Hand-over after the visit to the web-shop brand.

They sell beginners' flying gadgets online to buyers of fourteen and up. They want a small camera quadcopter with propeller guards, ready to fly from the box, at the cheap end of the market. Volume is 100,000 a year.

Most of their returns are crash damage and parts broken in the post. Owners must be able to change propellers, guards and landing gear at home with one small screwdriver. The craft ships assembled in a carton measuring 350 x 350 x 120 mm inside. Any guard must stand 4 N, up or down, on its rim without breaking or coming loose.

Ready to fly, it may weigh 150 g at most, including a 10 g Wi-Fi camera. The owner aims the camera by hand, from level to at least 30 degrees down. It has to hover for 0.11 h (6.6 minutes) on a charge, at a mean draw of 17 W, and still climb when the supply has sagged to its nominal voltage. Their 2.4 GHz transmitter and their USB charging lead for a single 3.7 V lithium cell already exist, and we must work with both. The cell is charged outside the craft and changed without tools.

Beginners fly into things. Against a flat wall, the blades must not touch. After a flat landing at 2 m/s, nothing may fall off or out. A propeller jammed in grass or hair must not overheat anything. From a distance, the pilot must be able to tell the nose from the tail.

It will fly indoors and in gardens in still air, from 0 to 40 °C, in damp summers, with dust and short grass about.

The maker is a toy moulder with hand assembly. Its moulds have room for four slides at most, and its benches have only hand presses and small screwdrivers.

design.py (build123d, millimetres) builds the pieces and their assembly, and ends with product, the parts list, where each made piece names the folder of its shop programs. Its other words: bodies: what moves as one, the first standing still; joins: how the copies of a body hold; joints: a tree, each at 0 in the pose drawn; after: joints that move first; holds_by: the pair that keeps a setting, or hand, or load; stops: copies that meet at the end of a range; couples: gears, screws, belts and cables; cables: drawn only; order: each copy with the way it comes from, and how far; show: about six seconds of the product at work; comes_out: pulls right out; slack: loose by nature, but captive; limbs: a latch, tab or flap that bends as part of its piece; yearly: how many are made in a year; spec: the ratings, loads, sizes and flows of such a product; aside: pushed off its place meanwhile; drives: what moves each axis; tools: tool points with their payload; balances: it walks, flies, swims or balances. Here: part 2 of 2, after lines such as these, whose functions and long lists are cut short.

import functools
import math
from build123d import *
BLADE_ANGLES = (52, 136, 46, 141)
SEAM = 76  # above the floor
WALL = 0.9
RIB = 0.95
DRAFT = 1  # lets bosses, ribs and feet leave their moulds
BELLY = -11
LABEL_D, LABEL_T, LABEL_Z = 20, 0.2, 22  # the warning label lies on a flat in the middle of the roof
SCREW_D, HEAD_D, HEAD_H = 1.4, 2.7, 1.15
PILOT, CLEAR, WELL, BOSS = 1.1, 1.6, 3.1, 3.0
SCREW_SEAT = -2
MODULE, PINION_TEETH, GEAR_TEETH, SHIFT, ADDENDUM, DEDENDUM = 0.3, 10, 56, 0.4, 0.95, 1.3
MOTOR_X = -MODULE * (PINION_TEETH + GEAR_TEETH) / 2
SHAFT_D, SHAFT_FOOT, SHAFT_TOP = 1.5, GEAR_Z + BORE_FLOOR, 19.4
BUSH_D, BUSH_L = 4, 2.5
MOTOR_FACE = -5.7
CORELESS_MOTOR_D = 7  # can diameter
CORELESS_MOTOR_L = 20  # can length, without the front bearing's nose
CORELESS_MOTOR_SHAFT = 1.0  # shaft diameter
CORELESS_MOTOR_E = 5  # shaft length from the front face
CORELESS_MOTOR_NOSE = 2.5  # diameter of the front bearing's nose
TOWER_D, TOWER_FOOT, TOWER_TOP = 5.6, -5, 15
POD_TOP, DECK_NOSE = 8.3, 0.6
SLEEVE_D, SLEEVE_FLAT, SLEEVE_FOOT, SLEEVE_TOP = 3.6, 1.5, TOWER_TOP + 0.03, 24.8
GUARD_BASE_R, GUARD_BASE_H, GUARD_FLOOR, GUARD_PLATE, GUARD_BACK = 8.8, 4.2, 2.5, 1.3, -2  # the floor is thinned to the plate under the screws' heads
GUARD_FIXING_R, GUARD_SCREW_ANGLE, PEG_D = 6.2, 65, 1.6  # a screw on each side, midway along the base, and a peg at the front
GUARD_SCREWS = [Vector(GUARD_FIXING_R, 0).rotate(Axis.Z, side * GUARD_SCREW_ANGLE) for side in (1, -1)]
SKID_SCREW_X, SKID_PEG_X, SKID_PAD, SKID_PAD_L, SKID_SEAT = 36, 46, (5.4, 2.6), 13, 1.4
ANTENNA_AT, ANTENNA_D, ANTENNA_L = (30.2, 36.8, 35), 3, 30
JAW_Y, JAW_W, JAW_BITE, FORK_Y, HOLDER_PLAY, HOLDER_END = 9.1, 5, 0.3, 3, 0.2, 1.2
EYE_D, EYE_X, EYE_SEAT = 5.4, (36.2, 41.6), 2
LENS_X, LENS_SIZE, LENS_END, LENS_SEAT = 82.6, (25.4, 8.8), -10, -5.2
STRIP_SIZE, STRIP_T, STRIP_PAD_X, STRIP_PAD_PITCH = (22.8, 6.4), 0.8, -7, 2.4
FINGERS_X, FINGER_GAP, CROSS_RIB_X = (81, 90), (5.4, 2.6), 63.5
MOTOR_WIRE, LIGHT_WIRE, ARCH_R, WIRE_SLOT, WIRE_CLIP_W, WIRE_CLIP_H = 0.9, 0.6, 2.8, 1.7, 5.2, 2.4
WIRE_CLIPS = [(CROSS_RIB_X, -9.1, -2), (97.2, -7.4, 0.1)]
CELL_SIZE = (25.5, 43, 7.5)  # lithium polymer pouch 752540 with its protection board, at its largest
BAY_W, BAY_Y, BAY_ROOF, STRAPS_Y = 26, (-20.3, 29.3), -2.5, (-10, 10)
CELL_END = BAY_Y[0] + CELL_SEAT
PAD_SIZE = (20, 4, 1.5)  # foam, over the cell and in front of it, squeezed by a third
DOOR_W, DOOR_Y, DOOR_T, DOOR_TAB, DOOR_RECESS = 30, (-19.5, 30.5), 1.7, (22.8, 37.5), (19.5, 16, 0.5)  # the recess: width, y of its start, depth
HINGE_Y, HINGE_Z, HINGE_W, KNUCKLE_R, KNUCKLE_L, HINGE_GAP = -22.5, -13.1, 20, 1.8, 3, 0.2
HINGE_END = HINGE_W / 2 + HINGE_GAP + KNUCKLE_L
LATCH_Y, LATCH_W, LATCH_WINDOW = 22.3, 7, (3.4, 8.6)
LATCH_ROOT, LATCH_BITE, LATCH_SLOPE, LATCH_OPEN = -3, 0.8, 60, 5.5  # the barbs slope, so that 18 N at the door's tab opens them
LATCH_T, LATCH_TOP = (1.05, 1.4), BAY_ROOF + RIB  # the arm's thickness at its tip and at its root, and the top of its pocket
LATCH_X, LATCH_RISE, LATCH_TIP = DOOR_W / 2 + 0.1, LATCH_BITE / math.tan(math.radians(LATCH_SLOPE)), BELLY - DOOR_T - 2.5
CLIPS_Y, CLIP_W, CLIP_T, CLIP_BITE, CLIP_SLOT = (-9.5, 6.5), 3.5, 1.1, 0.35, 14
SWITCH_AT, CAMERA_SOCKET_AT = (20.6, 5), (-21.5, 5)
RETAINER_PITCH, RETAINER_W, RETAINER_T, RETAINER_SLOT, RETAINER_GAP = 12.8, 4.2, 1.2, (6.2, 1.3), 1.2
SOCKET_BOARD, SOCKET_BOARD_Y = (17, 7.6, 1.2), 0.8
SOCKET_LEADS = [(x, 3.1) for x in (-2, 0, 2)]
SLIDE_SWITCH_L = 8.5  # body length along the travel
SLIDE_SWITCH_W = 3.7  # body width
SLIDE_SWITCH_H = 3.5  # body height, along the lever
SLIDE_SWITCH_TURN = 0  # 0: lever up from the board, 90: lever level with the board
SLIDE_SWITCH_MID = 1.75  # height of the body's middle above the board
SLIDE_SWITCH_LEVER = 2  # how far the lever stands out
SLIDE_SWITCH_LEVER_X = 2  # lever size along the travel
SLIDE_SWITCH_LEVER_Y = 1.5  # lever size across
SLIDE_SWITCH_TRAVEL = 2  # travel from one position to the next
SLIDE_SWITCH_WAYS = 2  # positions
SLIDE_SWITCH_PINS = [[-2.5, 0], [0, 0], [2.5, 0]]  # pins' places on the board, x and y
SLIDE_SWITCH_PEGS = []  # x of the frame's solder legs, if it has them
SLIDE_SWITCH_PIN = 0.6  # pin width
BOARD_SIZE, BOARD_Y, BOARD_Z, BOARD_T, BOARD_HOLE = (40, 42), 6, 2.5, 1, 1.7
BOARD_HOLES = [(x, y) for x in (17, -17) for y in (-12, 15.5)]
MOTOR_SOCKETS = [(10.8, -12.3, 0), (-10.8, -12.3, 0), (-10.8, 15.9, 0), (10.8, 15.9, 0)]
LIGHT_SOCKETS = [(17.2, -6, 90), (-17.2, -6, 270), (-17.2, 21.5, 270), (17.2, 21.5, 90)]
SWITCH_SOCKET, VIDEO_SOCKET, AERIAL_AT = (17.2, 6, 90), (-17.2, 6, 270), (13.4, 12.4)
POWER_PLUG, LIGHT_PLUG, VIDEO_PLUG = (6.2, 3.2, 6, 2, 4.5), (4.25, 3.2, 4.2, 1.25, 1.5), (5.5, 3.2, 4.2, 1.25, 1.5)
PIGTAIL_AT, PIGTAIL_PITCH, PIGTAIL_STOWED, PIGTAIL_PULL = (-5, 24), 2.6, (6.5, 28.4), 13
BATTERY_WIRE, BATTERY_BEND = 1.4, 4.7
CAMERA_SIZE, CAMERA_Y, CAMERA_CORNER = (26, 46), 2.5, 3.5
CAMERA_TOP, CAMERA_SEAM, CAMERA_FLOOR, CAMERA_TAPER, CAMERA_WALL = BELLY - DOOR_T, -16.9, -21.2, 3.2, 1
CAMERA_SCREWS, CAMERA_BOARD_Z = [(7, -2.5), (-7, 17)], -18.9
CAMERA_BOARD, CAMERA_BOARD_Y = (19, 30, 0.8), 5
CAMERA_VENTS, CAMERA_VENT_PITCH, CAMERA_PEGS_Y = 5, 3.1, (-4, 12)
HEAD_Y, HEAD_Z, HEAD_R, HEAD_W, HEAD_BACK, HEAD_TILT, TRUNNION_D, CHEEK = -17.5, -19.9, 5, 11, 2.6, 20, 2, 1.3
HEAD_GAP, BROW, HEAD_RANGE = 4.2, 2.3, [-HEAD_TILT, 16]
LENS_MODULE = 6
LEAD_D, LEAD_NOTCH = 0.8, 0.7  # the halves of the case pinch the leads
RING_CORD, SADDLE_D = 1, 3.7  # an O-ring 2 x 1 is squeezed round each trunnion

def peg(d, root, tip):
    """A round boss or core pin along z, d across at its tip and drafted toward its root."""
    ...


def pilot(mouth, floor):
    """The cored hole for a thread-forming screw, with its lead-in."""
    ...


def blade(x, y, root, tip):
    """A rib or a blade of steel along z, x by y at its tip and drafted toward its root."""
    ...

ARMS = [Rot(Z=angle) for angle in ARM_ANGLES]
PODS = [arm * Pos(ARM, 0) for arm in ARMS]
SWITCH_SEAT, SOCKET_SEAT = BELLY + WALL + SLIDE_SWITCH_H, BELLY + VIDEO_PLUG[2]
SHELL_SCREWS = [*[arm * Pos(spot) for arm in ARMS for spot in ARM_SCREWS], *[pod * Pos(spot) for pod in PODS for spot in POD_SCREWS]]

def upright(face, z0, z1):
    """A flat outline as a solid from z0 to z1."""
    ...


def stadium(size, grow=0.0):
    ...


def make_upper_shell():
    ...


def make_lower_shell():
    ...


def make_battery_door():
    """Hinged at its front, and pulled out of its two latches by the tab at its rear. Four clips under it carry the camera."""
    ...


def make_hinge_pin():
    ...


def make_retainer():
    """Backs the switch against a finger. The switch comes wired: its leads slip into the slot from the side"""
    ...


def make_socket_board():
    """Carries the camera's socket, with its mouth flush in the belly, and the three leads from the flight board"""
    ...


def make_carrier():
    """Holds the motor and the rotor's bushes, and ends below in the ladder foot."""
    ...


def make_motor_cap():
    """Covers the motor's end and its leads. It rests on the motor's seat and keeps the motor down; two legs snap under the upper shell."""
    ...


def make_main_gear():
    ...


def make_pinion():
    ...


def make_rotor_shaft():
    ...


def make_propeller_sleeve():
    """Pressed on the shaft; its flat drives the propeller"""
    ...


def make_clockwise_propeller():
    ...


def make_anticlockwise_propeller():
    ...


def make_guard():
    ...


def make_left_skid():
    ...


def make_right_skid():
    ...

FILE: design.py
def make_antenna_holder():
    """A channel with two pairs of jaws, a guide between them and two end walls, open toward -x; its boss is screwed to the skid's eye."""
    r, reach, end = ANTENNA_D / 2, EYE_X[0] - ANTENNA_AT[0], ANTENNA_L / 2 + HOLDER_PLAY
    with BuildPart() as holder:
        with BuildSketch(Plane.YZ.offset(r)):
            RectangleRounded(2 * (end + HOLDER_END + 0.2), ANTENNA_D + 2.5, 0.5)
        extrude(amount=1)
        with Locations(Rot(Y=90)):
            add(peg(BOSS + 0.6, r + 0.5, reach))
            add(pilot(reach, r + 0.9), mode=Mode.SUBTRACT)
            with Locations((0, -JAW_Y), (0, 0), (0, JAW_Y)):
                add(blade(ANTENNA_D + 2.1, JAW_W, r, -r - 0.8))
            with GridLocations(0, 2 * end + HOLDER_END, 1, 2):
                add(blade(ANTENNA_D + 1.2, HOLDER_END, r, -r))
            with Locations((0, -end)):  # way for the cable
                add(blade(LEAD_D + 0.3, 3, -r - 1, 0.6), mode=Mode.SUBTRACT)
        with BuildSketch(Plane.XZ):  # a plain guide in the middle
            Polygon((r, r - 0.04), (-r - 1, r + 0.05), (-r - 1, -r - 0.05), (r, 0.04 - r), align=None)
        extrude(amount=JAW_W, both=True, mode=Mode.SUBTRACT)
        for y in (-JAW_Y, JAW_Y):  # barbed jaws, on two bars that twist as they open
            with BuildSketch(Plane.XZ.offset(-y)):
                side = [(r + 0.1, r + 0.03), (-0.4, r - 0.04), (-1, r - JAW_BITE), (-r, r - JAW_BITE), (-r - 1, r + 0.15)]
                Polygon(*side, *[(x, -z) for x, z in side[::-1]], align=None)
            extrude(amount=JAW_W / 2 + 0.2, both=True, mode=Mode.SUBTRACT)
            with Locations(Location((0, math.copysign(FORK_Y + end, y) / 2, 0), (0, 90, 0))):
                add(blade(ANTENNA_D + 0.1, end - FORK_Y - 0.2, r + 2, r - 0.01), mode=Mode.SUBTRACT)
    return holder.part


def make_lens():
    """A shallow cup. Its two tabs lie on the frame inside the arm, and the LED strip on its ledges."""
    rim = LENS_SEAT + 1
    with BuildPart() as lens:
        add(Solid.make_loft([Pos(Z=z) * stadium(LENS_SIZE, g).outer_wire() for z, g in ((LENS_END, -0.1), (rim, 0))], ruled=True))
        fillet(lens.edges().group_by(Axis.Z)[0], 2)
        with Locations((0, 0, LENS_SEAT + 0.5)):
            Box(LENS_SIZE[0] + 2, 3, 1)
        with BuildPart(mode=Mode.SUBTRACT) as hollow:
            add(Solid.make_loft([Pos(Z=z) * stadium((LENS_SIZE[0] - 3.6, LENS_SIZE[1] - 2.1), g).outer_wire() for z, g in ((LENS_END + 1.05, -0.1), (rim + 0.5, 0))], ruled=True))
            fillet(hollow.edges().group_by(Axis.Z)[0], 1)
        add(upright(stadium(STRIP_SIZE, 0.2), rim - STRIP_T, rim + 1), mode=Mode.SUBTRACT)
    return lens.part


def make_led_strip():
    with BuildPart() as strip:
        add(upright(stadium(STRIP_SIZE), 0, STRIP_T))
        with Locations((STRIP_PAD_X, STRIP_PAD_PITCH / 2), (STRIP_PAD_X, -STRIP_PAD_PITCH / 2)):
            Hole(0.4)
    return strip.part


def make_flight_board():
    with BuildPart() as board:
        with BuildSketch():
            with Locations((0, BOARD_Y)):
                RectangleRounded(*BOARD_SIZE, 3)
            with Locations(*BOARD_HOLES):
                Circle(BOARD_HOLE / 2, mode=Mode.SUBTRACT)
        extrude(amount=BOARD_T)
    return board.part


def camera_outline(inset=0.0):
    with BuildSketch() as outline:
        with Locations((0, CAMERA_Y)):
            RectangleRounded(CAMERA_SIZE[0] - 2 * inset, CAMERA_SIZE[1] - 2 * inset, max(CAMERA_CORNER - inset / 2, 1))
    return outline.face()


def camera_body(*levels):
    """A solid through the camera's outline at (z, inset) levels."""
    return Solid.make_loft([Pos(Z=z) * camera_outline(inset).outer_wire() for z, inset in levels], ruled=True)


def make_camera_top():
    with BuildPart() as case:
        add(camera_body((CAMERA_SEAM, 0), (CAMERA_TOP, 0.15)))
        fillet(case.edges().group_by(Axis.Z)[-1], 0.8)
        add(camera_body((CAMERA_SEAM - 1, CAMERA_WALL - 0.03), (CAMERA_TOP - CAMERA_WALL - 0.1, CAMERA_WALL + 0.15)), mode=Mode.SUBTRACT)
        with Locations(*CAMERA_SCREWS):
            add(peg(BOSS, CAMERA_TOP - 0.5, CAMERA_BOARD_Z + CAMERA_BOARD[2]))
            add(pilot(CAMERA_BOARD_Z + CAMERA_BOARD[2], CAMERA_TOP - CAMERA_WALL - 0.1), mode=Mode.SUBTRACT)
        with Locations(*[(side * (HEAD_W + CHEEK + 0.4) / 2, HEAD_Y) for side in (1, -1)]):  # tongues on the head's rings
            add(blade(1, SADDLE_D - 1.4, CAMERA_TOP - 0.5, HEAD_Z + SADDLE_D / 2))
        with Locations((0, HEAD_Y + HEAD_BACK + 0.5)):  # stops the head level
            add(blade(6, 1, CAMERA_TOP - 0.5, HEAD_Z + 3.4))
        with Locations(*[(0, y) for y in CAMERA_PEGS_Y]):
            add(peg(PEG_D, CAMERA_TOP - 0.5, BELLY - 0.15))
        with BuildSketch(Plane.XZ.offset(-HEAD_Y + 1.5)):  # brow over the head
            with Locations((0, CAMERA_SEAM)):
                RectangleRounded(HEAD_W + 0.4, 2 * BROW, 1.4)
        extrude(amount=4, mode=Mode.SUBTRACT)
        with BuildSketch(Plane.XZ.offset(-CAMERA_Y - CAMERA_SIZE[1] / 2 + 2)):  # notch for the lead and the antenna's cable
            with Locations((0, CAMERA_SEAM)):
                RectangleRounded(8, 2 * LEAD_NOTCH, 0.3)
        extrude(amount=-3, mode=Mode.SUBTRACT)
    return case.part


def round_nosed(x, y, root, tip, r):
    """A blade that points down, with its two long edges rounded."""
    with BuildPart() as nose:
        add(blade(x, y, root, tip))
        fillet(nose.edges().group_by(Axis.Z)[0].filter_by(Axis.X), r)
    return nose.part


def make_camera_bottom():
    slant = CAMERA_TAPER / (CAMERA_SEAM - CAMERA_FLOOR)
    inset = CAMERA_WALL * math.hypot(1, slant)
    with BuildPart() as case:
        add(camera_body((CAMERA_FLOOR, CAMERA_TAPER), (CAMERA_SEAM, 0)))
        fillet(case.edges().group_by(Axis.Z)[0], 1.5)
        add(camera_body((CAMERA_FLOOR + CAMERA_WALL, CAMERA_TAPER - slant * CAMERA_WALL + inset), (CAMERA_SEAM, inset)), mode=Mode.SUBTRACT)
        # Cheeks with saddles for the head's trunnions
        with Locations((0, HEAD_Y)):
            add(round_nosed(HEAD_W + 0.4 + 2 * (CHEEK + 1.05), 6.4, CAMERA_SEAM, HEAD_Z - 3.3, 2.6))
            add(round_nosed(HEAD_W + 0.4 + 2 * CHEEK, SADDLE_D - 0.08, CAMERA_SEAM + 1, HEAD_Z - SADDLE_D / 2, SADDLE_D / 2 - 0.1), mode=Mode.SUBTRACT)
        with Locations((0, HEAD_Y + HEAD_GAP - 7)):
            add(blade(HEAD_W + 0.2, 14, CAMERA_SEAM + 1, HEAD_Z - 4), mode=Mode.SUBTRACT)
        with Locations(*CAMERA_SCREWS):
            add(peg(WELL + 2 * RIB - 0.2, CAMERA_FLOOR + 0.5, CAMERA_BOARD_Z))
            add([peg(WELL - 0.1, CAMERA_FLOOR - 1, CAMERA_BOARD_Z - RIB), peg(CLEAR, CAMERA_FLOOR, CAMERA_SEAM)], mode=Mode.SUBTRACT)
        with Locations(*[(side * CAMERA_SIZE[0] / 2, y, CAMERA_SEAM) for side in (1, -1) for y in CLIPS_Y]):  # notches for the door's clips
            Box(3.4, CLIP_W + 0.6, 8, mode=Mode.SUBTRACT)
        with BuildSketch(Plane.XY.offset(CAMERA_FLOOR)):
            with Locations((0, -1)), GridLocations(0, CAMERA_VENT_PITCH, 1, CAMERA_VENTS):
                SlotOverall(5.5, 1.1)
        extrude(amount=CAMERA_WALL, mode=Mode.SUBTRACT)
    return case.part


def make_camera_head():
    """A barrel that is tilted by hand. It looks along -y, and is open at the back."""
    with BuildPart() as head:
        with Locations(Rot(Y=90)):
            Cylinder(HEAD_R, HEAD_W)
        fillet(head.edges().filter_by(GeomType.CIRCLE), 1.5)
        with Locations((0, HEAD_BACK, 0)):
            Box(2 * HEAD_W, HEAD_R, 3 * HEAD_R, align=(Align.CENTER, Align.MIN, Align.CENTER), mode=Mode.SUBTRACT)
        with Locations(Rot(Y=90)):
            Cylinder(TRUNNION_D / 2, HEAD_W + 2 * CHEEK)
        with Locations(Rot(X=90)):
            add(peg(6.4, 2, HEAD_R + 0.3))  # bezel
            with Locations((0, 0, -HEAD_BACK)):
                Box(LENS_MODULE + 0.15, LENS_MODULE + 0.15, HEAD_BACK + 0.4, align=(Align.CENTER, Align.CENTER, Align.MIN), mode=Mode.SUBTRACT)
            add([peg(4.8, 0, HEAD_R - 0.8), peg(2.4, HEAD_R + 1, 0)], mode=Mode.SUBTRACT)
    return head.part


# Bought parts


def screw(length):
    """A pan-head thread-forming screw with a cross recess."""
    r = SCREW_D / 2
    with BuildPart() as part:
        with BuildSketch(Plane.XZ):
            Polygon((0, -length), (0.15, -length), (r, 1.1 - length), (r, 0), (HEAD_D / 2, 0), (HEAD_D / 2, 0.65), (0.95, HEAD_H), (0, HEAD_H), align=None)
        revolve(axis=Axis.Z)
        with Locations((0, 0, HEAD_H)), PolarLocations(0, 2, 0, 180):
            Box(1.5, 0.35, 1.2, mode=Mode.SUBTRACT)
    return part.part


def make_screw():
    return screw(5)


def make_short_screw():
    return screw(4)


def make_bush():
    with BuildPart() as bush:
        Cylinder(BUSH_D / 2, BUSH_L, align=(Align.CENTER, Align.CENTER, Align.MIN))
        chamfer(bush.edges().filter_by(GeomType.CIRCLE), 0.3)
        Hole(SHAFT_D / 2 + 0.025)
    return bush.part


def make_coreless_motor_can():
    with BuildPart() as can:
        with Locations((0, 0, -CORELESS_MOTOR_L / 2)):
            Cylinder(CORELESS_MOTOR_D / 2, CORELESS_MOTOR_L)
        fillet(can.edges().group_by(Axis.Z)[-1], 0.4)  # drawn can: rounded at the front, rolled over the plastic cap at the rear
        with Locations((0, 0, 0.2)):
            Cylinder(CORELESS_MOTOR_NOSE / 2, 0.6)
        with Locations((0, 0, -CORELESS_MOTOR_L)):
            Cylinder(CORELESS_MOTOR_D / 2 - 0.5, 0.8, mode=Mode.SUBTRACT)  # the rear cap lies 0.4 inside the rim
        with PolarLocations(CORELESS_MOTOR_D * 0.3, 3, 90):
            Hole(0.35, 0.6)  # vent dimples
        with Locations((0, 0, 0.5)):
            Hole(CORELESS_MOTOR_SHAFT / 2 + 0.03, CORELESS_MOTOR_L - 1.5)
    return can.part


def make_coreless_motor_shaft():
    with BuildPart() as shaft:
        with Locations((0, 0, CORELESS_MOTOR_E)):
            Cylinder(CORELESS_MOTOR_SHAFT / 2, CORELESS_MOTOR_E + CORELESS_MOTOR_L - 3, align=(Align.CENTER, Align.CENTER, Align.MAX))
        chamfer(shaft.edges().group_by(Axis.Z)[-1], 0.1)
    return shaft.part


def make_battery():
    with BuildPart() as cell:
        Box(*CELL_SIZE, align=(Align.CENTER, Align.CENTER, Align.MIN))
        fillet(cell.edges().filter_by(Axis.Y), 2)
    return cell.part


def make_battery_pad():
    with BuildPart() as pad:
        Box(*PAD_SIZE, align=(Align.CENTER, Align.CENTER, Align.MAX))
    return pad.part


def make_warning_label():
    with BuildPart() as label:
        Cylinder(LABEL_D / 2, LABEL_T, align=(Align.CENTER, Align.CENTER, Align.MIN))
    return label.part


def make_slide_switch_body():
    run = SLIDE_SWITCH_TRAVEL * (SLIDE_SWITCH_WAYS - 1)
    with BuildPart() as body:
        with Locations(Location((0, 0, SLIDE_SWITCH_MID), (SLIDE_SWITCH_TURN, 0, 0))):
            Box(SLIDE_SWITCH_L - 0.4, SLIDE_SWITCH_W - 0.4, SLIDE_SWITCH_H)  # base
            with Locations((0, 0, 0.4)):
                Box(SLIDE_SWITCH_L, SLIDE_SWITCH_W, SLIDE_SWITCH_H - 0.8)  # steel frame folded round it
            with Locations((0, 0, SLIDE_SWITCH_H / 2)):
                Box(SLIDE_SWITCH_LEVER_X + run + 0.2, SLIDE_SWITCH_LEVER_Y + 0.2, 2, mode=Mode.SUBTRACT)
        with Locations(*[(x, y, -1.2) for x, y in SLIDE_SWITCH_PINS]):
            Box(SLIDE_SWITCH_PIN, 0.4, 4)
        for x in SLIDE_SWITCH_PEGS:
            with Locations((x, 0, -1)):
                Box(0.3, 1.1, 4)
    return body.part


def make_slide_switch_lever():
    with BuildPart() as lever:
        with Locations(Location((-SLIDE_SWITCH_TRAVEL * (SLIDE_SWITCH_WAYS - 1) / 2, 0, SLIDE_SWITCH_MID), (SLIDE_SWITCH_TURN, 0, 0))):
            with Locations((0, 0, SLIDE_SWITCH_H / 2 - 0.95)):
                Box(SLIDE_SWITCH_LEVER_X, SLIDE_SWITCH_LEVER_Y, SLIDE_SWITCH_LEVER + 0.95, align=(Align.CENTER, Align.CENTER, Align.MIN))
    return lever.part


def socket(size):
    """A shrouded header with a keyway."""
    with BuildPart() as shroud:
        Box(*size[:3], align=(Align.CENTER, Align.CENTER, Align.MIN))
        with Locations((0, 0, 1)):
            Box(size[0] - 0.9, size[1] - 0.9, size[2], align=(Align.CENTER, Align.CENTER, Align.MIN), mode=Mode.SUBTRACT)
            with Locations((0, size[1] / 2)):
                Box(1.1, 1, size[2], align=(Align.CENTER, Align.CENTER, Align.MIN), mode=Mode.SUBTRACT)
    return shroud.part


def plug(size):
    """The keyed housing on a lead, as it sits in its socket. Its grip has the socket's outline."""
    with BuildPart() as housing:
        with Locations((0, 0, 1)):
            Box(size[0] - 0.88, size[1] - 0.88, size[2] - 1, align=(Align.CENTER, Align.CENTER, Align.MIN))
            with Locations((0, size[1] / 2 - 0.6)):
                Box(0.9, 0.6, size[2] - 1.5, align=(Align.CENTER, Align.CENTER, Align.MIN))
        with Locations((0, 0, size[2])):
            Box(*size[:2], size[4], align=(Align.CENTER, Align.CENTER, Align.MIN))
    return housing.part


def make_power_socket():
    return socket(POWER_PLUG)


def make_power_plug():
    return plug(POWER_PLUG)


def make_light_socket():
    return socket(LIGHT_PLUG)


def make_light_plug():
    return plug(LIGHT_PLUG)


def make_video_socket():
    return socket(VIDEO_PLUG)


def make_video_plug():
    return plug(VIDEO_PLUG)


def make_camera_board():
    """Wi-Fi video board with its processor, radio can and ribbon socket"""
    with BuildPart() as board:
        with Locations((0, CAMERA_BOARD_Y)):
            Box(*CAMERA_BOARD, align=(Align.CENTER, Align.CENTER, Align.MIN))
        with Locations(*CAMERA_SCREWS):
            Hole(BOARD_HOLE / 2)
        for x, y, size in ((-2, 1, (9, 9, 1.2)), (2.5, 13, (11, 10, 1.8)), (0, -8, (10, 3, 1.2))):
            with Locations((x, y, CAMERA_BOARD[2])):
                Box(*size, align=(Align.CENTER, Align.CENTER, Align.MIN))
    return board.part


def make_camera_lens():
    with BuildPart() as module, Locations(Rot(X=90)):
        with Locations((0, 0, 0.4)):
            Box(LENS_MODULE, LENS_MODULE, 2.4, align=(Align.CENTER, Align.CENTER, Align.MAX))
        Cylinder(2.25, HEAD_R - 0.9, align=(Align.CENTER, Align.CENTER, Align.MIN))
        Cylinder(1.1, HEAD_R, align=(Align.CENTER, Align.CENTER, Align.MIN))
    return module.part


def make_friction_ring():
    with BuildPart() as ring:
        Torus((TRUNNION_D + RING_CORD) / 2, RING_CORD / 2, rotation=(0, 90, 0))
    return ring.part


def make_antenna():
    with BuildPart() as antenna:
        Cylinder(ANTENNA_D / 2, ANTENNA_L, rotation=(90, 0, 0))
        fillet(antenna.edges().filter_by(GeomType.CIRCLE), 0.6)
    return antenna.part


# Places
HULL = Pos(Z=SEAM)
ON_ARMS = [HULL * arm for arm in ARMS]
ON_PODS = [HULL * pod for pod in PODS]
ON_MOTORS = [pod * Pos(MOTOR_X, 0) for pod in ON_PODS]
ON_ROTORS = [Pos(pod.position) * Rot(Z=angle) for pod, angle in zip(ON_PODS, BLADE_ANGLES)]
ON_STRIPS = [arm * Pos(LENS_X, 0, LENS_SEAT + 1) * Rot(X=180) for arm in ON_ARMS]
ON_HEAD = HULL * Pos(0, HEAD_Y, HEAD_Z) * Rot(X=HEAD_TILT)
FLIPPED = Rot(X=180)
ON_RETAINER = HULL * Pos(*SWITCH_AT, SWITCH_SEAT)
ON_SWITCH = ON_RETAINER * Rot(Z=90) * FLIPPED
ON_SOCKET_BOARD = HULL * Pos(*CAMERA_SOCKET_AT, SOCKET_SEAT + SOCKET_BOARD[2]) * Rot(Z=270) * FLIPPED
ON_PIGTAIL = HULL * Pos(*PIGTAIL_STOWED, BELLY + POWER_PLUG[1] / 2) * Rot(Y=-90) * Rot(Z=90)
ON_CELL = HULL * Pos(0, CELL_END - CELL_SIZE[1] / 2, BELLY)
PAD_PLACES = [*[HULL * Pos(0, y, BAY_ROOF) for y in STRAPS_Y], HULL * Pos(0, BAY_Y[0], BAY_ROOF) * Rot(X=90 - DRAFT) * Pos(0, (BELLY - BAY_ROOF) / 2)]


def on_board(x, y, turn):
    return HULL * Pos(x, y, BOARD_Z + BOARD_T) * Rot(Z=turn)


POWER_PLACES = [on_board(*spot) for spot in MOTOR_SOCKETS]
LIGHT_PLACES = [on_board(*spot) for spot in (*LIGHT_SOCKETS, SWITCH_SOCKET)]
VIDEO_PLACES = [on_board(*VIDEO_SOCKET), ON_SOCKET_BOARD * Pos(Z=SOCKET_BOARD[2])]

if __name__ == "__main__":
    carrier, cap, guard, lens, strip, bush, pin = make_carrier(), make_motor_cap(), make_guard(), make_lens(), make_led_strip(), make_bush(), make_hinge_pin()
    can, motor_shaft, pinion, gear, shaft, sleeve = make_coreless_motor_can(), make_coreless_motor_shaft(), make_pinion(), make_main_gear(), make_rotor_shaft(), make_propeller_sleeve()
    clockwise, anticlockwise, pad, long_screw, short_screw = make_clockwise_propeller(), make_anticlockwise_propeller(), make_battery_pad(), make_screw(), make_short_screw()
    power_socket, light_socket, video_socket = make_power_socket(), make_light_socket(), make_video_socket()
    power_plug, light_plug, video_plug = make_power_plug(), make_light_plug(), make_video_plug()
    assembly = Compound(children=[
        HULL * make_lower_shell(),  # Lower shell-1
        HULL * make_upper_shell(),  # Upper shell-1
        *[HULL * place * Pos(Z=SCREW_SEAT) * FLIPPED * long_screw for place in SHELL_SCREWS],  # Shell screw
        HULL * Pos(Z=LABEL_Z) * make_warning_label(),  # Warning label-1
        *[pod * carrier for pod in ON_PODS],  # Motor carrier
        *[pod * Pos(Z=z) * bush for pod in ON_PODS for z in (TOWER_FOOT, TOWER_TOP - BUSH_L)],  # Bush
        *[motor * Pos(Z=MOTOR_FACE) * FLIPPED * can for motor in ON_MOTORS[::2]],  # Clockwise motor can
        *[motor * Pos(Z=MOTOR_FACE) * FLIPPED * motor_shaft for motor in ON_MOTORS[::2]],  # Clockwise motor shaft
        *[motor * Pos(Z=MOTOR_FACE) * FLIPPED * can for motor in ON_MOTORS[1::2]],  # Anticlockwise motor can
        *[motor * Pos(Z=MOTOR_FACE) * FLIPPED * motor_shaft for motor in ON_MOTORS[1::2]],  # Anticlockwise motor shaft
        *[motor * pinion for motor in ON_MOTORS],  # Pinion
        *[pod * Rot(Z=180 / GEAR_TEETH) * gear for pod in ON_PODS],  # Main gear
        *[pod * shaft for pod in ON_PODS],  # Rotor shaft
        *[rotor * sleeve for rotor in ON_ROTORS],  # Propeller sleeve
        *[rotor * clockwise for rotor in ON_ROTORS[::2]],  # Clockwise propeller
        *[rotor * anticlockwise for rotor in ON_ROTORS[1::2]],  # Anticlockwise propeller
        *[rotor * Pos(Z=SLEEVE_TOP + 1) * long_screw for rotor in ON_ROTORS],  # Propeller screw
        *[pod * cap for pod in ON_PODS],  # Motor cap
        *[pod * guard for pod in ON_PODS],  # Guard
        *[pod * Pos(spot) * Pos(Z=POD_TOP + GUARD_PLATE) * long_screw for pod in ON_PODS for spot in GUARD_SCREWS],  # Guard screw
        *[arm * Pos(LENS_X, 0) * lens for arm in ON_ARMS[:2]],  # Front lens
        *[arm * Pos(LENS_X, 0) * lens for arm in ON_ARMS[2:]],  # Rear lens
        *[place * strip for place in ON_STRIPS[:2]],  # Blue LED strip
        *[place * strip for place in ON_STRIPS[2:]],  # Red LED strip
        Location() * make_left_skid(),  # Left skid-1
        Rot(Z=180) * make_right_skid(),  # Right skid-1
        *[arm * Pos(SKID_SCREW_X, 0, BELLY - SKID_SEAT) * FLIPPED * long_screw for arm in ON_ARMS],  # Skid screw
        Pos(ANTENNA_AT) * make_antenna_holder(),  # Antenna holder-1
        Pos(ANTENNA_AT) * make_antenna(),  # Antenna-1
        Pos(EYE_X[0] + EYE_SEAT, *ANTENNA_AT[1:]) * Rot(Y=90) * long_screw,  # Antenna screw-1
        HULL * Pos(Z=BOARD_Z) * make_flight_board(),  # Flight board-1
        *[on_board(x, y, 0) * long_screw for x, y in BOARD_HOLES],  # Board screw
        ON_PIGTAIL * power_socket,  # Battery socket-1
        ON_PIGTAIL * power_plug,  # Battery plug-1
        *[place * power_socket for place in POWER_PLACES],  # Power socket
        *[place * power_plug for place in POWER_PLACES],  # Power plug
        *[place * light_socket for place in LIGHT_PLACES],  # Signal socket
        *[place * light_plug for place in LIGHT_PLACES],  # Signal plug
        *[place * video_socket for place in VIDEO_PLACES],  # Camera socket
        *[place * video_plug for place in VIDEO_PLACES],  # Camera plug
        ON_SWITCH * make_slide_switch_body(),  # Switch body-1
        ON_SWITCH * make_slide_switch_lever(),  # Switch lever-1

        ON_RETAINER * make_retainer(),  # Retainer-1
        *[ON_RETAINER * Pos(0, side * RETAINER_PITCH / 2, RETAINER_T) * short_screw for side in (1, -1)],  # Retainer screw
        ON_SOCKET_BOARD * make_socket_board(),  # Socket board-1
        *[ON_SOCKET_BOARD * Pos(side * RETAINER_PITCH / 2, 0) * FLIPPED * short_screw for side in (1, -1)],  # Socket screw
        ON_CELL * make_battery(),  # Battery-1
        *[place * pad for place in PAD_PLACES],  # Battery pad
        HULL * make_battery_door(),  # Battery door-1
        *[HULL * Pos(side * HINGE_END, HINGE_Y, HINGE_Z) * Rot(Y=-90 * side) * pin for side in (1, -1)],  # Hinge pin
        HULL * make_camera_top(),  # Camera top-1
        HULL * make_camera_bottom(),  # Camera bottom-1
        HULL * Pos(Z=CAMERA_BOARD_Z) * make_camera_board(),  # Camera board-1
        *[HULL * Pos(x, y, CAMERA_BOARD_Z - RIB) * FLIPPED * long_screw for x, y in CAMERA_SCREWS],  # Camera screw
        ON_HEAD * make_camera_head(),  # Camera head-1
        ON_HEAD * make_camera_lens(),  # Camera lens-1
        *[ON_HEAD * Pos(side * (HEAD_W + CHEEK + 0.2) / 2, 0) * make_friction_ring() for side in (1, -1)],  # Friction ring
    ])


def at(place, *spot):
    """A point of a placed piece, in the product's frame."""
    return [round(v, 2) for v in (place * Pos(*spot)).position]


def copies(name, count):
    return [f"{name}-{k + 1}" for k in range(count)]


def moulded(folder, material, finish="#ff7410 plastic"):
    return {"folder": folder, "material": material, "finish": finish}


def housing(name, grams):
    return {"bought": name, "material": "PA6", "finish": "white plastic", "grams": grams}


# A motor's hand is seen on its shaft's end, from below. With the gear between, each drives the propeller of the same name
MOTORS = {hand: f"coreless motor 7 x 20, shaft 1, 3.7 V, 55000 rpm, 0.5 ohm, {hand.lower()}, 26 AWG leads {plus} plus and {minus} minus"
          for hand, plus, minus in (("Clockwise", "red", "blue"), ("Anticlockwise", "white", "black"))}
SWITCH = "slide switch SPDT, 8.5 x 3.7, 2 mm travel, lever 2"
RATIO = GEAR_TEETH / PINION_TEETH
CORNERS = ["front left", "front right", "rear right", "rear left"]
HANDS = [-1, 1, -1, 1]
PROPELLERS, MOTOR_CANS, MOTOR_SHAFTS = ([f"{hand} {name}-{n}" for n in (1, 2) for hand in MOTORS] for name in ("propeller", "motor can", "motor shaft"))
LENSES = [*copies("Front lens", 2), *copies("Rear lens", 2)]
STRIPS = [*copies("Blue LED strip", 2), *copies("Red LED strip", 2)]
UP, DOWN = [0, 0, 1], [0, 0, -1]
HINGE_AT, HEAD_AT = at(HULL, 0, HINGE_Y, HINGE_Z), at(ON_HEAD, 0, 0, 0)
LATCHES = {"left latch": 1, "right latch": -1}
UNLATCHED = dict.fromkeys(LATCHES, LATCH_OPEN)
DOOR_OPEN = {**UNLATCHED, "door": 90}


def drive_unit(n):
    """The steps that build one rotor drive on its carrier."""
    return {"group": f"drive {n}", "steps": [
        {"put": [f"Motor carrier-{n}"]},
        {"put": [f"Bush-{2 * n - 1}"], "from": DOWN, "travel": 30},
        {"put": [f"Bush-{2 * n}"], "from": UP, "travel": 10},
        {"put": [MOTOR_CANS[n - 1], MOTOR_SHAFTS[n - 1]], "from": UP, "travel": 30},
        {"put": [f"Pinion-{n}"], "from": DOWN, "travel": 25},
        {"group": f"spindle {n}", "steps": [{"put": [f"Rotor shaft-{n}"]}, {"put": [f"Main gear-{n}"], "from": DOWN, "travel": 10}]},
        {"put": [f"@spindle {n}"], "from": DOWN, "travel": 50},
        {"put": [f"Propeller sleeve-{n}"], "from": UP, "travel": 10}]}


# Supply and wiring
# VBAT, 3.7 V, 4.7 A in hover and 9 A at most: protected cell > its lead > 9 A plug > 30 mm pigtail, mated outside the bay > 10 A fuse F1 > copper planes.
#   Motors 1 to 4, 1.4 A each in hover: 9 A plugs J1 to J4, switched to ground by the 60 A transistors Q1 to Q4, one pair in each arm; red and white are plus, on pin 1.
#   A blocked motor would draw 7 A. The controller reads the shunts R15 to R18 in every pulse, holds each motor to 2.15 A, and stops all four if one stays blocked for 0.3 s.
# VSW, 3.7 V, 0.4 A: VBAT through the 1 A fuse F2 and the belly switch on J9. Off, it stops the controller, and R1 to R4 hold all motors off.
#   LED strips, 22 mA each: J5 to J8, switched by Q5, one pair in each arm.
#   Camera, 0.25 A: J10 > socket board in the belly > three-wire lead; its antenna hangs on a coaxial cable.
# 3.0 V, 50 mA: regulator U4 from VSW, for the controller U1, the inertial sensor U2 and the radio U3 with its wire aerial.
# The drives have no brakes and no encoders.
def lead(d, finish, points, body="frame"):
    """A wire through points, heading at each from the one before toward the next."""
    spots = [Vector(p) for p in points]
    ways = [(spots[min(k + 1, len(spots) - 1)] - spots[max(k - 1, 0)]).normalized() for k in range(len(spots))]
    bodies = body if isinstance(body, list) else [body] * len(spots)
    return {"d": d, "finish": finish, "through": [[b, [round(v, 2) for v in p], [round(v, 2) for v in w]] for b, p, w in zip(bodies, spots, ways)]}


def plug_end(place, size, offset):
    """Where a wire leaves its plug, and a point straight out from there."""
    return [at(place, offset, 0, size[2] + size[4] + rise) for rise in (0, 1.2)]


def arched(place, size, offset, arm):
    """A wire that leaves its plug upward and turns along the arm."""
    start = Vector(plug_end(place, size, offset)[0])
    way = Vector(at(arm, 1, 0, 0)) - Vector(at(arm, 0, 0, 0))
    return [list(start + way * ARCH_R * (1 - math.cos(turn)) + Vector(0, 0, ARCH_R * math.sin(turn))) for turn in (0, math.pi / 4, math.pi / 2)]


def arm_wires(k):
    arm, motor, top = ON_ARMS[k], ON_MOTORS[k], MOTOR_FACE + CORELESS_MOTOR_L
    (x0, _, floor0), (x1, _, floor1) = WIRE_CLIPS
    wires = []
    for pin, colour in zip((-1, 1), (("red", "blue"), ("white", "black"))[k % 2]):
        y = pin * (1 if k < 2 else -1) * (WIRE_SLOT - MOTOR_WIRE) / 2
        wires.append(lead(MOTOR_WIRE, f"{colour} plastic", [
            *arched(POWER_PLACES[k], POWER_PLUG, pin * POWER_PLUG[3] / 2, arm), at(arm, 33, y, 14), at(arm, 48, y, 5), at(arm, x0 - 3, y, floor0 + 1.4), at(arm, x0 + 2, y, floor0 + 1.2), at(arm, FINGERS_X[0], y, 0.2),
            at(arm, x1 - 0.6, y, floor1 + 0.8), at(motor, -4.8, y, 2.2), at(motor, -4.05, y, 4.2), at(motor, -4.05, y, top - 0.6), at(motor, -3.1, y, top + 1), at(motor, -1.6, y, top + 0.7), at(motor, -1, y, top - 0.4)]))
    for pin, colour in ((-1, "yellow"), (1, "black")):
        y, pad = pin * LIGHT_WIRE / 2, LENS_X + STRIP_PAD_X
        wires.append(lead(LIGHT_WIRE, f"{colour} plastic", [
            *arched(LIGHT_PLACES[k], LIGHT_PLUG, pin * LIGHT_PLUG[3] / 2, arm), at(arm, 36, 4 * y, 7.5), at(arm, 48, 3 * y, 1.5), at(arm, x0 - 3, y, floor0 + 0.45), at(arm, x0 + 2, y, floor0 + 0.35),
            *[at(arm, pad - back, pin * STRIP_PAD_PITCH / 2, LENS_SEAT + up) for back, up in ((2.7, 3.7), (0.8, 2.9), (0, 1))]]))
    return wires


def bend(centre, first, second, start, stop):
    """Points on an arc, at angles counted from the radius first toward the radius second."""
    steps = round(abs(stop - start) / 22.5)
    return [Vector(centre) + Vector(first) * math.cos(turn) + Vector(second) * math.sin(turn) for turn in (math.radians(start + (stop - start) * k / steps) for k in range(steps + 1))]


def drift(spots, y):
    """The points, eased along y so that the last one lies at y."""
    return [spot + Vector(0, (y - spots[-1].Y) * math.sin(math.pi / 2 * k / (len(spots) - 1)) ** 2, 0) for k, spot in enumerate(spots)]


def battery_wires():
    """The pigtail and the cell's lead. Each lies in the well in one loop."""
    (x, y), r = PIGTAIL_STOWED, BATTERY_BEND
    z, end, across, up, slant = BELLY + POWER_PLUG[1] / 2 + r, x - POWER_PLUG[2] - POWER_PLUG[4], (r, 0, 0), (0, 0, r), Vector(1, 0, -1).normalized()
    wires = []
    for side, colour, sweep in ((-1, "red", r), (1, "black", r + BATTERY_WIRE + 0.1)):
        pin, hole = y + side * POWER_PLUG[3] / 2, PIGTAIL_AT[1] + side * PIGTAIL_PITCH / 2
        pigtail = drift([*bend((PIGTAIL_AT[0] + r, hole, BOARD_Z), across, up, 180, 292.5), *bend((x, hole, z), across, up, 112.5, -90)], pin)
        loop = drift(bend((end, CELL_END + sweep, z), across, up, 45, 270), pin)
        from_cell = [*bend(loop[0] - Vector(0, sweep, 0), slant * sweep, (0, sweep, 0), 0, 90)[:-1], *loop]
        wires += [lead(BATTERY_WIRE, f"{colour} plastic", [at(HULL, spot) for spot in spots], [first] * 2 + [last] * (len(spots) - 2))
                  for spots, first, last in ((pigtail, "frame", "pigtail"), (from_cell, "battery", "battery plug"))]
    return wires


def belly_wires():
    wires, rear, notch_z = [], CAMERA_Y + CAMERA_SIZE[1] / 2, CAMERA_SEAM + LEAD_NOTCH / 2
    for side in (1, -1):
        y = SWITCH_AT[1] + 1.25 + side * 1.25
        wires.append(lead(0.7, "red plastic", [*plug_end(LIGHT_PLACES[4], LIGHT_PLUG, side * LIGHT_PLUG[3] / 2), at(HULL, 20, y, 12), at(HULL, 22.5, y, 8), at(HULL, 22.3, y, 2),
                                               at(HULL, SWITCH_AT[0], y, -2), at(HULL, SWITCH_AT[0], y, BELLY + WALL + SLIDE_SWITCH_H + 3)]))

    def from_camera(x):
        return [at(HULL, x, CAMERA_BOARD_Y + CAMERA_BOARD[1] / 2 - 0.5, CAMERA_BOARD_Z + CAMERA_BOARD[2]), *[at(HULL, x, rear + y, notch_z) for y in (-3, -0.5, 2)]]

    # The loops under the camera are long enough for the open door
    for k, colour in zip((-1, 0, 1), ("dark red", "black", "dark grey")):
        pin, y = k * VIDEO_PLUG[3], CAMERA_SOCKET_AT[1] - k * VIDEO_PLUG[3]
        wires.append(lead(0.7, f"{colour} plastic", [*plug_end(VIDEO_PLACES[0], VIDEO_PLUG, pin), at(HULL, -20.9, y + 0.7, 13), *[at(ON_SOCKET_BOARD, *SOCKET_LEADS[k + 1], -up) for up in (14.5, 6, 0)]]))
        x = LEAD_D * (2 + k)
        loop = [(x + 1, rear + 10, -18.5), (x + 5, rear + 10, -23.5), (x + 5.5, rear - 2, -25.5), (x - 2, y + 5, -26), (-15, y - 3, -26.5), (-24, y - 3, -23), (-23, y - 1, -17.5)]
        wires.append(lead(LEAD_D, f"{colour} plastic", [*from_camera(x), *[at(HULL, *spot) for spot in loop], *plug_end(VIDEO_PLACES[1], VIDEO_PLUG, pin)[::-1]], ["door"] * 7 + ["frame"] * 6))
    x, y, z = ANTENNA_AT
    loop = [(-6, rear + 10, -18.5), (-2, rear + 16, -18), (5, rear + 14, -15.5), (13, rear + 8, -15), (21.5, 26, -20), (27.5, 17, -31)]
    wires.append(lead(LEAD_D, "black plastic", [*from_camera(-2), *[at(HULL, *spot) for spot in loop], [x - 0.3, y - ANTENNA_L / 2 - 5, z + 1.5], [x, y - ANTENNA_L / 2, z]], ["door"] * 5 + ["frame"] * 7))
    wires.append(lead(0.6, "black plastic", [at(on_board(*AERIAL_AT, 0), *spot) for spot in ((0, 0, 0), (0, 0, 6), (0, -4, 12), (0, -14, 14), (0, -22, 14))]))
    # The lens's tail sags, so that the head can tilt
    front = CAMERA_BOARD_Y - CAMERA_BOARD[1] / 2
    tail = [at(ON_HEAD, 0, 2, 1), at(ON_HEAD, 0, 4.2, 1), at(HULL, 0, front - 1.9, CAMERA_BOARD_Z - 0.3), at(HULL, 0, front + 0.5, CAMERA_BOARD_Z + 1.5)]
    wires.append(lead(0.3, "#b06818 plastic", tail, ["head", "head", "door", "door"]))
    return wires


product = {
    "name": "Camera quadcopter with propeller guards",
    "yearly": 100000,
    "pieces": {
        "Lower shell": moulded("lower_shell", "ABS"),
        "Upper shell": moulded("upper_shell", "ABS"),
        "Battery door": moulded("battery_door", "ABS"),
        "Motor carrier": moulded("carrier", "PA6"),
        "Retainer": moulded("retainer", "ABS"),
        "Motor cap": moulded("motor_cap", "ABS"),
        "Pinion": moulded("pinion", "PA6", "white plastic"),
        "Main gear": moulded("main_gear", "acetal (POM)", "white plastic"),
        "Propeller sleeve": moulded("propeller_sleeve", "acetal (POM)", "white plastic"),
        "Clockwise propeller": moulded("clockwise_propeller", "PP", "#ff8418 plastic"),
        "Anticlockwise propeller": moulded("anticlockwise_propeller", "PP", "#ff8418 plastic"),
        "Guard": moulded("guard", "PP", "#ff8418 plastic"),
        "Left skid": moulded("left_skid", "PP"),
        "Right skid": moulded("right_skid", "PP"),
        "Front lens": moulded("lens", "PC", "#3a7fc8 plastic"),
        "Rear lens": moulded("lens", "PC", "#f0604a plastic"),
        "Antenna holder": moulded("antenna_holder", "ABS", "black plastic"),
        "Camera top": moulded("camera_top", "ABS"),
        "Camera bottom": moulded("camera_bottom", "ABS"),
        "Camera head": moulded("camera_head", "ABS"),
        "Rotor shaft": {"folder": "rotor_shaft", "material": "stainless steel 420", "finish": "steel"},
        "Hinge pin": {"folder": "hinge_pin", "material": "stainless steel 420", "finish": "steel"},
        "Flight board": {"folder": "flight_board", "material": "FR4", "finish": "red plastic"},
        "Blue LED strip": {"folder": "blue_led_strip", "material": "FR4", "finish": "white plastic"},
        "Red LED strip": {"folder": "red_led_strip", "material": "FR4", "finish": "white plastic"},
        "Socket board": {"folder": "socket_board", "material": "FR4", "finish": "green plastic"},
        **{f"{hand} motor can": {"bought": motor, "material": "steel, nickel plated", "finish": "nickel", "grams": 3.31} for hand, motor in MOTORS.items()},
        **{f"{hand} motor shaft": {"bought": motor, "material": "stainless steel", "finish": "steel", "grams": 0.18} for hand, motor in MOTORS.items()},
        "Bush": {"bought": "sintered bronze bush 1.5 x 4 x 2.5, oil-soaked", "material": "sintered bronze", "finish": "bronze", "grams": 0.17},
        "Battery": {"bought": "lithium polymer pouch cell 752540, 3.7 V, 600 mAh, 20 C, with protection board, thermistor and lead", "material": "foil pouch, lithium polymer", "finish": "silver foil", "grams": 16},
        "Battery pad": {"bought": "self-adhesive foam pad 20 x 4 x 1.5", "material": "foam", "finish": "black rubber", "grams": 0.02},
        "Warning label": {"bought": "self-adhesive polyester label, 20 round, black on yellow: keep hands, hair and faces away from the propellers", "material": "polyester film", "finish": "yellow plastic", "grams": 0.08},
        "Switch body": {"bought": SWITCH, "material": "zinc steel", "finish": "zinc steel", "grams": 0.24},
        "Switch lever": {"bought": SWITCH, "material": "pom", "finish": "black plastic", "grams": 0.04},
        "Battery socket": housing("BT2.0 banana socket on a 22 AWG pigtail, 2 poles, 9 A", 0.2),
        "Battery plug": housing("BT2.0 banana plug, 2 poles, 9 A", 0.2),
        "Power socket": housing("BT2.0 banana socket for boards, 2 poles, 9 A", 0.2),
        "Power plug": housing("BT2.0 banana plug, 2 poles, 9 A", 0.2),
        "Signal socket": housing("Molex PicoBlade header 53047, 2 poles, 1.25 mm", 0.05),
        "Signal plug": housing("Molex PicoBlade plug 51021, 2 poles, 1.25 mm", 0.03),
        "Camera socket": housing("Molex PicoBlade header 53047, 3 poles, 1.25 mm", 0.06),
        "Camera plug": housing("Molex PicoBlade plug 51021, 3 poles, 1.25 mm", 0.04),
        "Camera board": {"bought": "Wi-Fi video module, 720p, 3.7 V 1 W", "material": "FR4", "finish": "dark blue plastic", "grams": 2.6},
        "Camera lens": {"bought": "image sensor with lens, 6 x 6, on a flexible tail", "material": "PC", "finish": "black plastic", "grams": 0.3},
        "Friction ring": {"bought": "O-ring 2 x 1, NBR 70", "material": "rubber", "finish": "black rubber", "grams": 0.01},
        "Antenna": {"bought": "sleeve dipole antenna 2.4 GHz, 3 x 30", "material": "brass in shrink tube", "finish": "black plastic", "grams": 0.5},
        **{f"{name} screw": {"bought": "TAPPING 1.4x5"} for name in ("Shell", "Propeller", "Guard", "Skid", "Antenna", "Board", "Camera")},
        **{f"{name} screw": {"bought": "TAPPING 1.4x4"} for name in ("Retainer", "Socket")},
    },
    "bodies": {
        "frame": ["Lower shell-1"],
        **{f"{corner} rotor": [f"Main gear-{n}", f"Rotor shaft-{n}", f"Propeller sleeve-{n}", PROPELLERS[n - 1], f"Propeller screw-{n}"] for n, corner in enumerate(CORNERS, 1)},
        **{f"{corner} motor": [MOTOR_SHAFTS[n - 1], f"Pinion-{n}"] for n, corner in enumerate(CORNERS, 1)},
        "door": ["Battery door-1", "Camera top-1", "Camera bottom-1", "Camera board-1", *copies("Camera screw", 2)],
        "head": ["Camera head-1", "Camera lens-1", *copies("Friction ring", 2)],
        "switch": ["Switch lever-1"],
        "battery": ["Battery-1"],
        "pigtail": ["Battery socket-1"],
        "battery plug": ["Battery plug-1"],
    },
    "joins": [
        *[[can, carrier, "press"] for can, carrier in zip(MOTOR_CANS, copies("Motor carrier", 4))],
        *[[pinion, shaft, "press"] for pinion, shaft in zip(copies("Pinion", 4), MOTOR_SHAFTS)],
        *[[f"{hub}-{n}", f"Rotor shaft-{n}", "press"] for n in range(1, 5) for hub in ("Main gear", "Propeller sleeve")],
        *[[f"Bush-{k + 1}", f"Motor carrier-{k // 2 + 1}", "press"] for k in range(8)],
        *[[cap, "Upper shell-1", "snap"] for cap in copies("Motor cap", 4)],
        *[[held, "Lower shell-1", "press"] for held in copies("Hinge pin", 2)],
        *[[header, "Flight board-1", "solder"] for header in (*copies("Power socket", 4), *copies("Signal socket", 5), "Camera socket-1")],
        ["Camera socket-2", "Socket board-1", "solder"],
        # The plugs hold by their contacts and friction locks, and pull out by hand
        *[[f"{kind} plug-{k + 1}", f"{kind} socket-{k + 1}", "press"] for kind, count in (("Power", 4), ("Signal", 5), ("Camera", 2)) for k in range(count)],
        ["Camera top-1", "Battery door-1", "snap"],
        ["Camera lens-1", "Camera head-1", "glue"],
        ["Antenna-1", "Antenna holder-1", "snap"],
        *[[pad, "Lower shell-1", "glue"] for pad in copies("Battery pad", len(PAD_PLACES))],
        ["Warning label-1", "Upper shell-1", "glue"],
    ],
    "joints": [
        *[{"name": f"{corner} rotor", "type": "hinge", "on": "frame", "moves": f"{corner} rotor", "at": at(pod, 0, 0, 0), "axis": [0, 0, hand]} for corner, pod, hand in zip(CORNERS, ON_PODS, HANDS)],
        *[{"name": f"{corner} motor", "type": "hinge", "on": "frame", "moves": f"{corner} motor", "at": at(motor, 0, 0, 0), "axis": [0, 0, hand]} for corner, motor, hand in zip(CORNERS, ON_MOTORS, HANDS)],
        {"name": "door", "type": "hinge", "on": "frame", "moves": "door", "at": HINGE_AT, "axis": [-1, 0, 0], "range": [0, 90], "after": UNLATCHED, "holds_by": ["Lower shell-1", "Battery door-1"]},
        {"name": "camera tilt", "type": "hinge", "on": "door", "moves": "head", "at": HEAD_AT, "axis": [1, 0, 0], "range": HEAD_RANGE, "holds_by": ["Friction ring-1", "Camera bottom-1"]},
        {"name": "battery", "type": "slide", "on": "frame", "moves": "battery", "at": at(ON_CELL, 0, 0, 0), "axis": DOWN, "range": [0, 10], "comes_out": True, "after": DOOR_OPEN,
         "holds_by": ["Battery door-1", "Battery-1"]},
        {"name": "pigtail", "type": "slide", "on": "frame", "moves": "pigtail", "at": at(ON_PIGTAIL, 0, 0, 0), "axis": DOWN, "range": [0, PIGTAIL_PULL], "slack": True, "after": DOOR_OPEN,
         "holds_by": ["Battery door-1", "Battery socket-1"]},
        {"name": "battery plug", "type": "slide", "on": "pigtail", "moves": "battery plug", "at": at(ON_PIGTAIL, 0, 0, 0), "axis": [-1, 0, 0], "range": [0, POWER_PLUG[2]], "comes_out": True,
         "after": {**DOOR_OPEN, "pigtail": PIGTAIL_PULL}, "holds_by": ["Battery plug-1", "Battery socket-1"]},
        {"name": "power switch", "type": "slide", "on": "frame", "moves": "switch", "at": at(ON_SWITCH, 0, 0, 0), "axis": [0, 1, 0], "range": [0, SLIDE_SWITCH_TRAVEL], "holds_by": ["Switch lever-1", "Switch body-1"]},
    ],
    "limbs": [{"name": name, "of": "Lower shell-1", "at": at(HULL, side * (LATCH_X + LATCH_T[1] / 2), LATCH_Y, LATCH_ROOT), "axis": [0, -side, 0], "range": [0, LATCH_OPEN],
               "box": [[x, LATCH_Y + dy, z] for x, dy, z in zip(sorted((side * (DOOR_W / 2 - LATCH_BITE - 0.02), side * (LATCH_X + LATCH_T[1] + 0.4))), (-LATCH_W / 2 - 0.3, LATCH_W / 2 + 0.3), (LATCH_TIP - 0.3, LATCH_ROOT - 0.1))]}
              for name, side in LATCHES.items()],
    "stops": [{"joint": "door", "at": end, "between": ["Battery door-1", "Lower shell-1"]} for end in (0, 90)]
    + [{"joint": "camera tilt", "at": end, "between": ["Camera head-1", case]} for end, case in zip(HEAD_RANGE, ("Camera top-1", "Camera bottom-1"))],
    "couples": [{"follows": f"{corner} motor", "drive": f"{corner} rotor", "ratio": -RATIO, "between": [f"Pinion-{n}", f"Main gear-{n}"]} for n, corner in enumerate(CORNERS, 1)],
    # Hover takes 4.2 mN m at 5460 rpm, and the current limit gives 6.5 mN m. With 0.07 ohm in the supply and 0.05 in each arm, a full cell gives 6600 rpm
    # and a thrust of 1.46 times the weight; at 3.7 V it is 1.22 times
    "drives": [{"joint": f"{corner} rotor", "by": [can, shaft], "rated": 0.0045, "peak": 0.0065, "speed": 39600, "brake": False} for corner, can, shaft in zip(CORNERS, MOTOR_CANS, MOTOR_SHAFTS)],
    "tools": [{"on": "Battery door-1", "at": at(HULL, 0, CAMERA_Y, CAMERA_SEAM), "payload_kg": 0.01}],
    "balances": True,
    "cables": [*[wire for k in range(4) for wire in arm_wires(k)], *battery_wires(), *belly_wires()],
    "order": [
        {"put": ["Lower shell-1"]},
        {"put": LENSES, "from": UP, "travel": 15},
        {"put": STRIPS, "from": UP, "travel": 15},
        {"put": ["Switch body-1", "Switch lever-1"], "from": UP, "travel": 20},
        {"put": ["Retainer-1"], "from": UP, "travel": 20},
        {"group": "belly socket", "steps": [{"put": ["Socket board-1"]}, {"put": ["Camera socket-2"], "from": DOWN, "travel": 10}]},
        {"put": ["@belly socket"], "from": UP, "travel": 20},
        {"put": [*copies("Retainer screw", 2), *copies("Socket screw", 2)], "from": UP, "travel": 20},
        *[step for n in range(1, 5) for step in (drive_unit(n), {"put": [f"@drive {n}"], "from": UP, "travel": 35})],
        {"group": "board", "steps": [{"put": ["Flight board-1"]}, {"put": [*copies("Power socket", 4), *copies("Signal socket", 5), "Camera socket-1"], "from": UP, "travel": 10}]},
        {"put": ["@board"], "from": UP, "travel": 25},
        {"put": copies("Board screw", 4), "from": UP, "travel": 20},
        {"put": [*copies("Power plug", 4), *copies("Signal plug", 5), "Camera plug-1"], "from": UP, "travel": 20},
        {"put": ["Upper shell-1"], "from": UP, "travel": 35},
        {"put": copies("Shell screw", len(SHELL_SCREWS)), "from": DOWN, "travel": 35},
        {"put": ["Warning label-1"], "from": UP, "travel": 15},
        {"put": copies("Motor cap", 4), "from": UP, "travel": 25},
        {"put": copies("Guard", 4), "from": UP, "travel": 25},
        {"put": copies("Guard screw", 4 * len(GUARD_SCREWS)), "from": UP, "travel": 25},
        {"put": PROPELLERS, "from": UP, "travel": 20},
        {"put": copies("Propeller screw", 4), "from": UP, "travel": 15},
        {"put": copies("Battery pad", len(PAD_PLACES)), "from": DOWN, "travel": 25},
        {"put": ["Battery-1"], "from": DOWN, "travel": 25},
        {"group": "battery plugs", "steps": [{"put": ["Battery socket-1"]}, {"put": ["Battery plug-1"], "from": [-1, 0, 0], "travel": 8}]},
        {"put": ["@battery plugs"], "from": DOWN, "travel": PIGTAIL_PULL},
        {"put": ["Battery door-1"], "from": DOWN, "travel": 25, "aside": {name: [side * (LATCH_BITE + 0.2), 0, 0] for name, side in LATCHES.items()}},
        {"put": ["Hinge pin-1"], "from": [1, 0, 0], "travel": 10},
        {"put": ["Hinge pin-2"], "from": [-1, 0, 0], "travel": 10},
        {"group": "camera", "steps": [
            {"put": ["Camera bottom-1"]},
            {"put": ["Camera board-1"], "from": UP, "travel": 10},
            {"group": "head", "steps": [{"put": ["Camera head-1"]}, {"put": ["Camera lens-1"], "from": [0, math.cos(math.radians(HEAD_TILT)), math.sin(math.radians(HEAD_TILT))], "travel": 12},
                                        {"put": ["Friction ring-1"], "from": [1, 0, 0], "travel": 5}, {"put": ["Friction ring-2"], "from": [-1, 0, 0], "travel": 5}]},
            {"put": ["@head"], "from": UP, "travel": 15},
            {"put": ["Camera top-1"], "from": UP, "travel": 12},
            {"put": copies("Camera screw", 2), "from": DOWN, "travel": 12}]},
        {"put": ["@camera"], "from": DOWN, "travel": 25},
        {"put": ["Camera plug-2"], "from": DOWN, "travel": 20},
        {"group": "left skid", "steps": [{"put": ["Left skid-1"]}, {"put": ["Antenna holder-1"], "from": [-1, 0, 0], "travel": 12}, {"put": ["Antenna screw-1"], "from": [1, 0, 0], "travel": 12},
                                         {"put": ["Antenna-1"], "from": [-1, 0, 0], "travel": 10}]},
        {"put": ["@left skid"], "from": DOWN, "travel": 20},
        {"put": ["Right skid-1"], "from": DOWN, "travel": 20},
        {"put": copies("Skid screw", 4), "from": DOWN, "travel": 15},
    ],
    "show": [
        {"move": {"power switch": SLIDE_SWITCH_TRAVEL}, "light": True, "seconds": 0.4},
        {"move": {"camera tilt": HEAD_RANGE[1]}, "seconds": 0.6},
        *[{"move": {f"{corner} rotor": 360 * turn for corner, turn in zip(CORNERS, turns)}, "seconds": seconds, "steady": True}
          for turns, seconds in (((1, 1, 1, 1), 1), ((4, 4, 4, 4), 1.4), ((6, 6, 8, 8), 1.3), ((10, 8, 12, 10), 1.3))],
    ],
    "spec": {"size": [315, 315, 109], "grams": 139, "volts": 3.7, "watts": 17, "run_hours": 0.11},
}
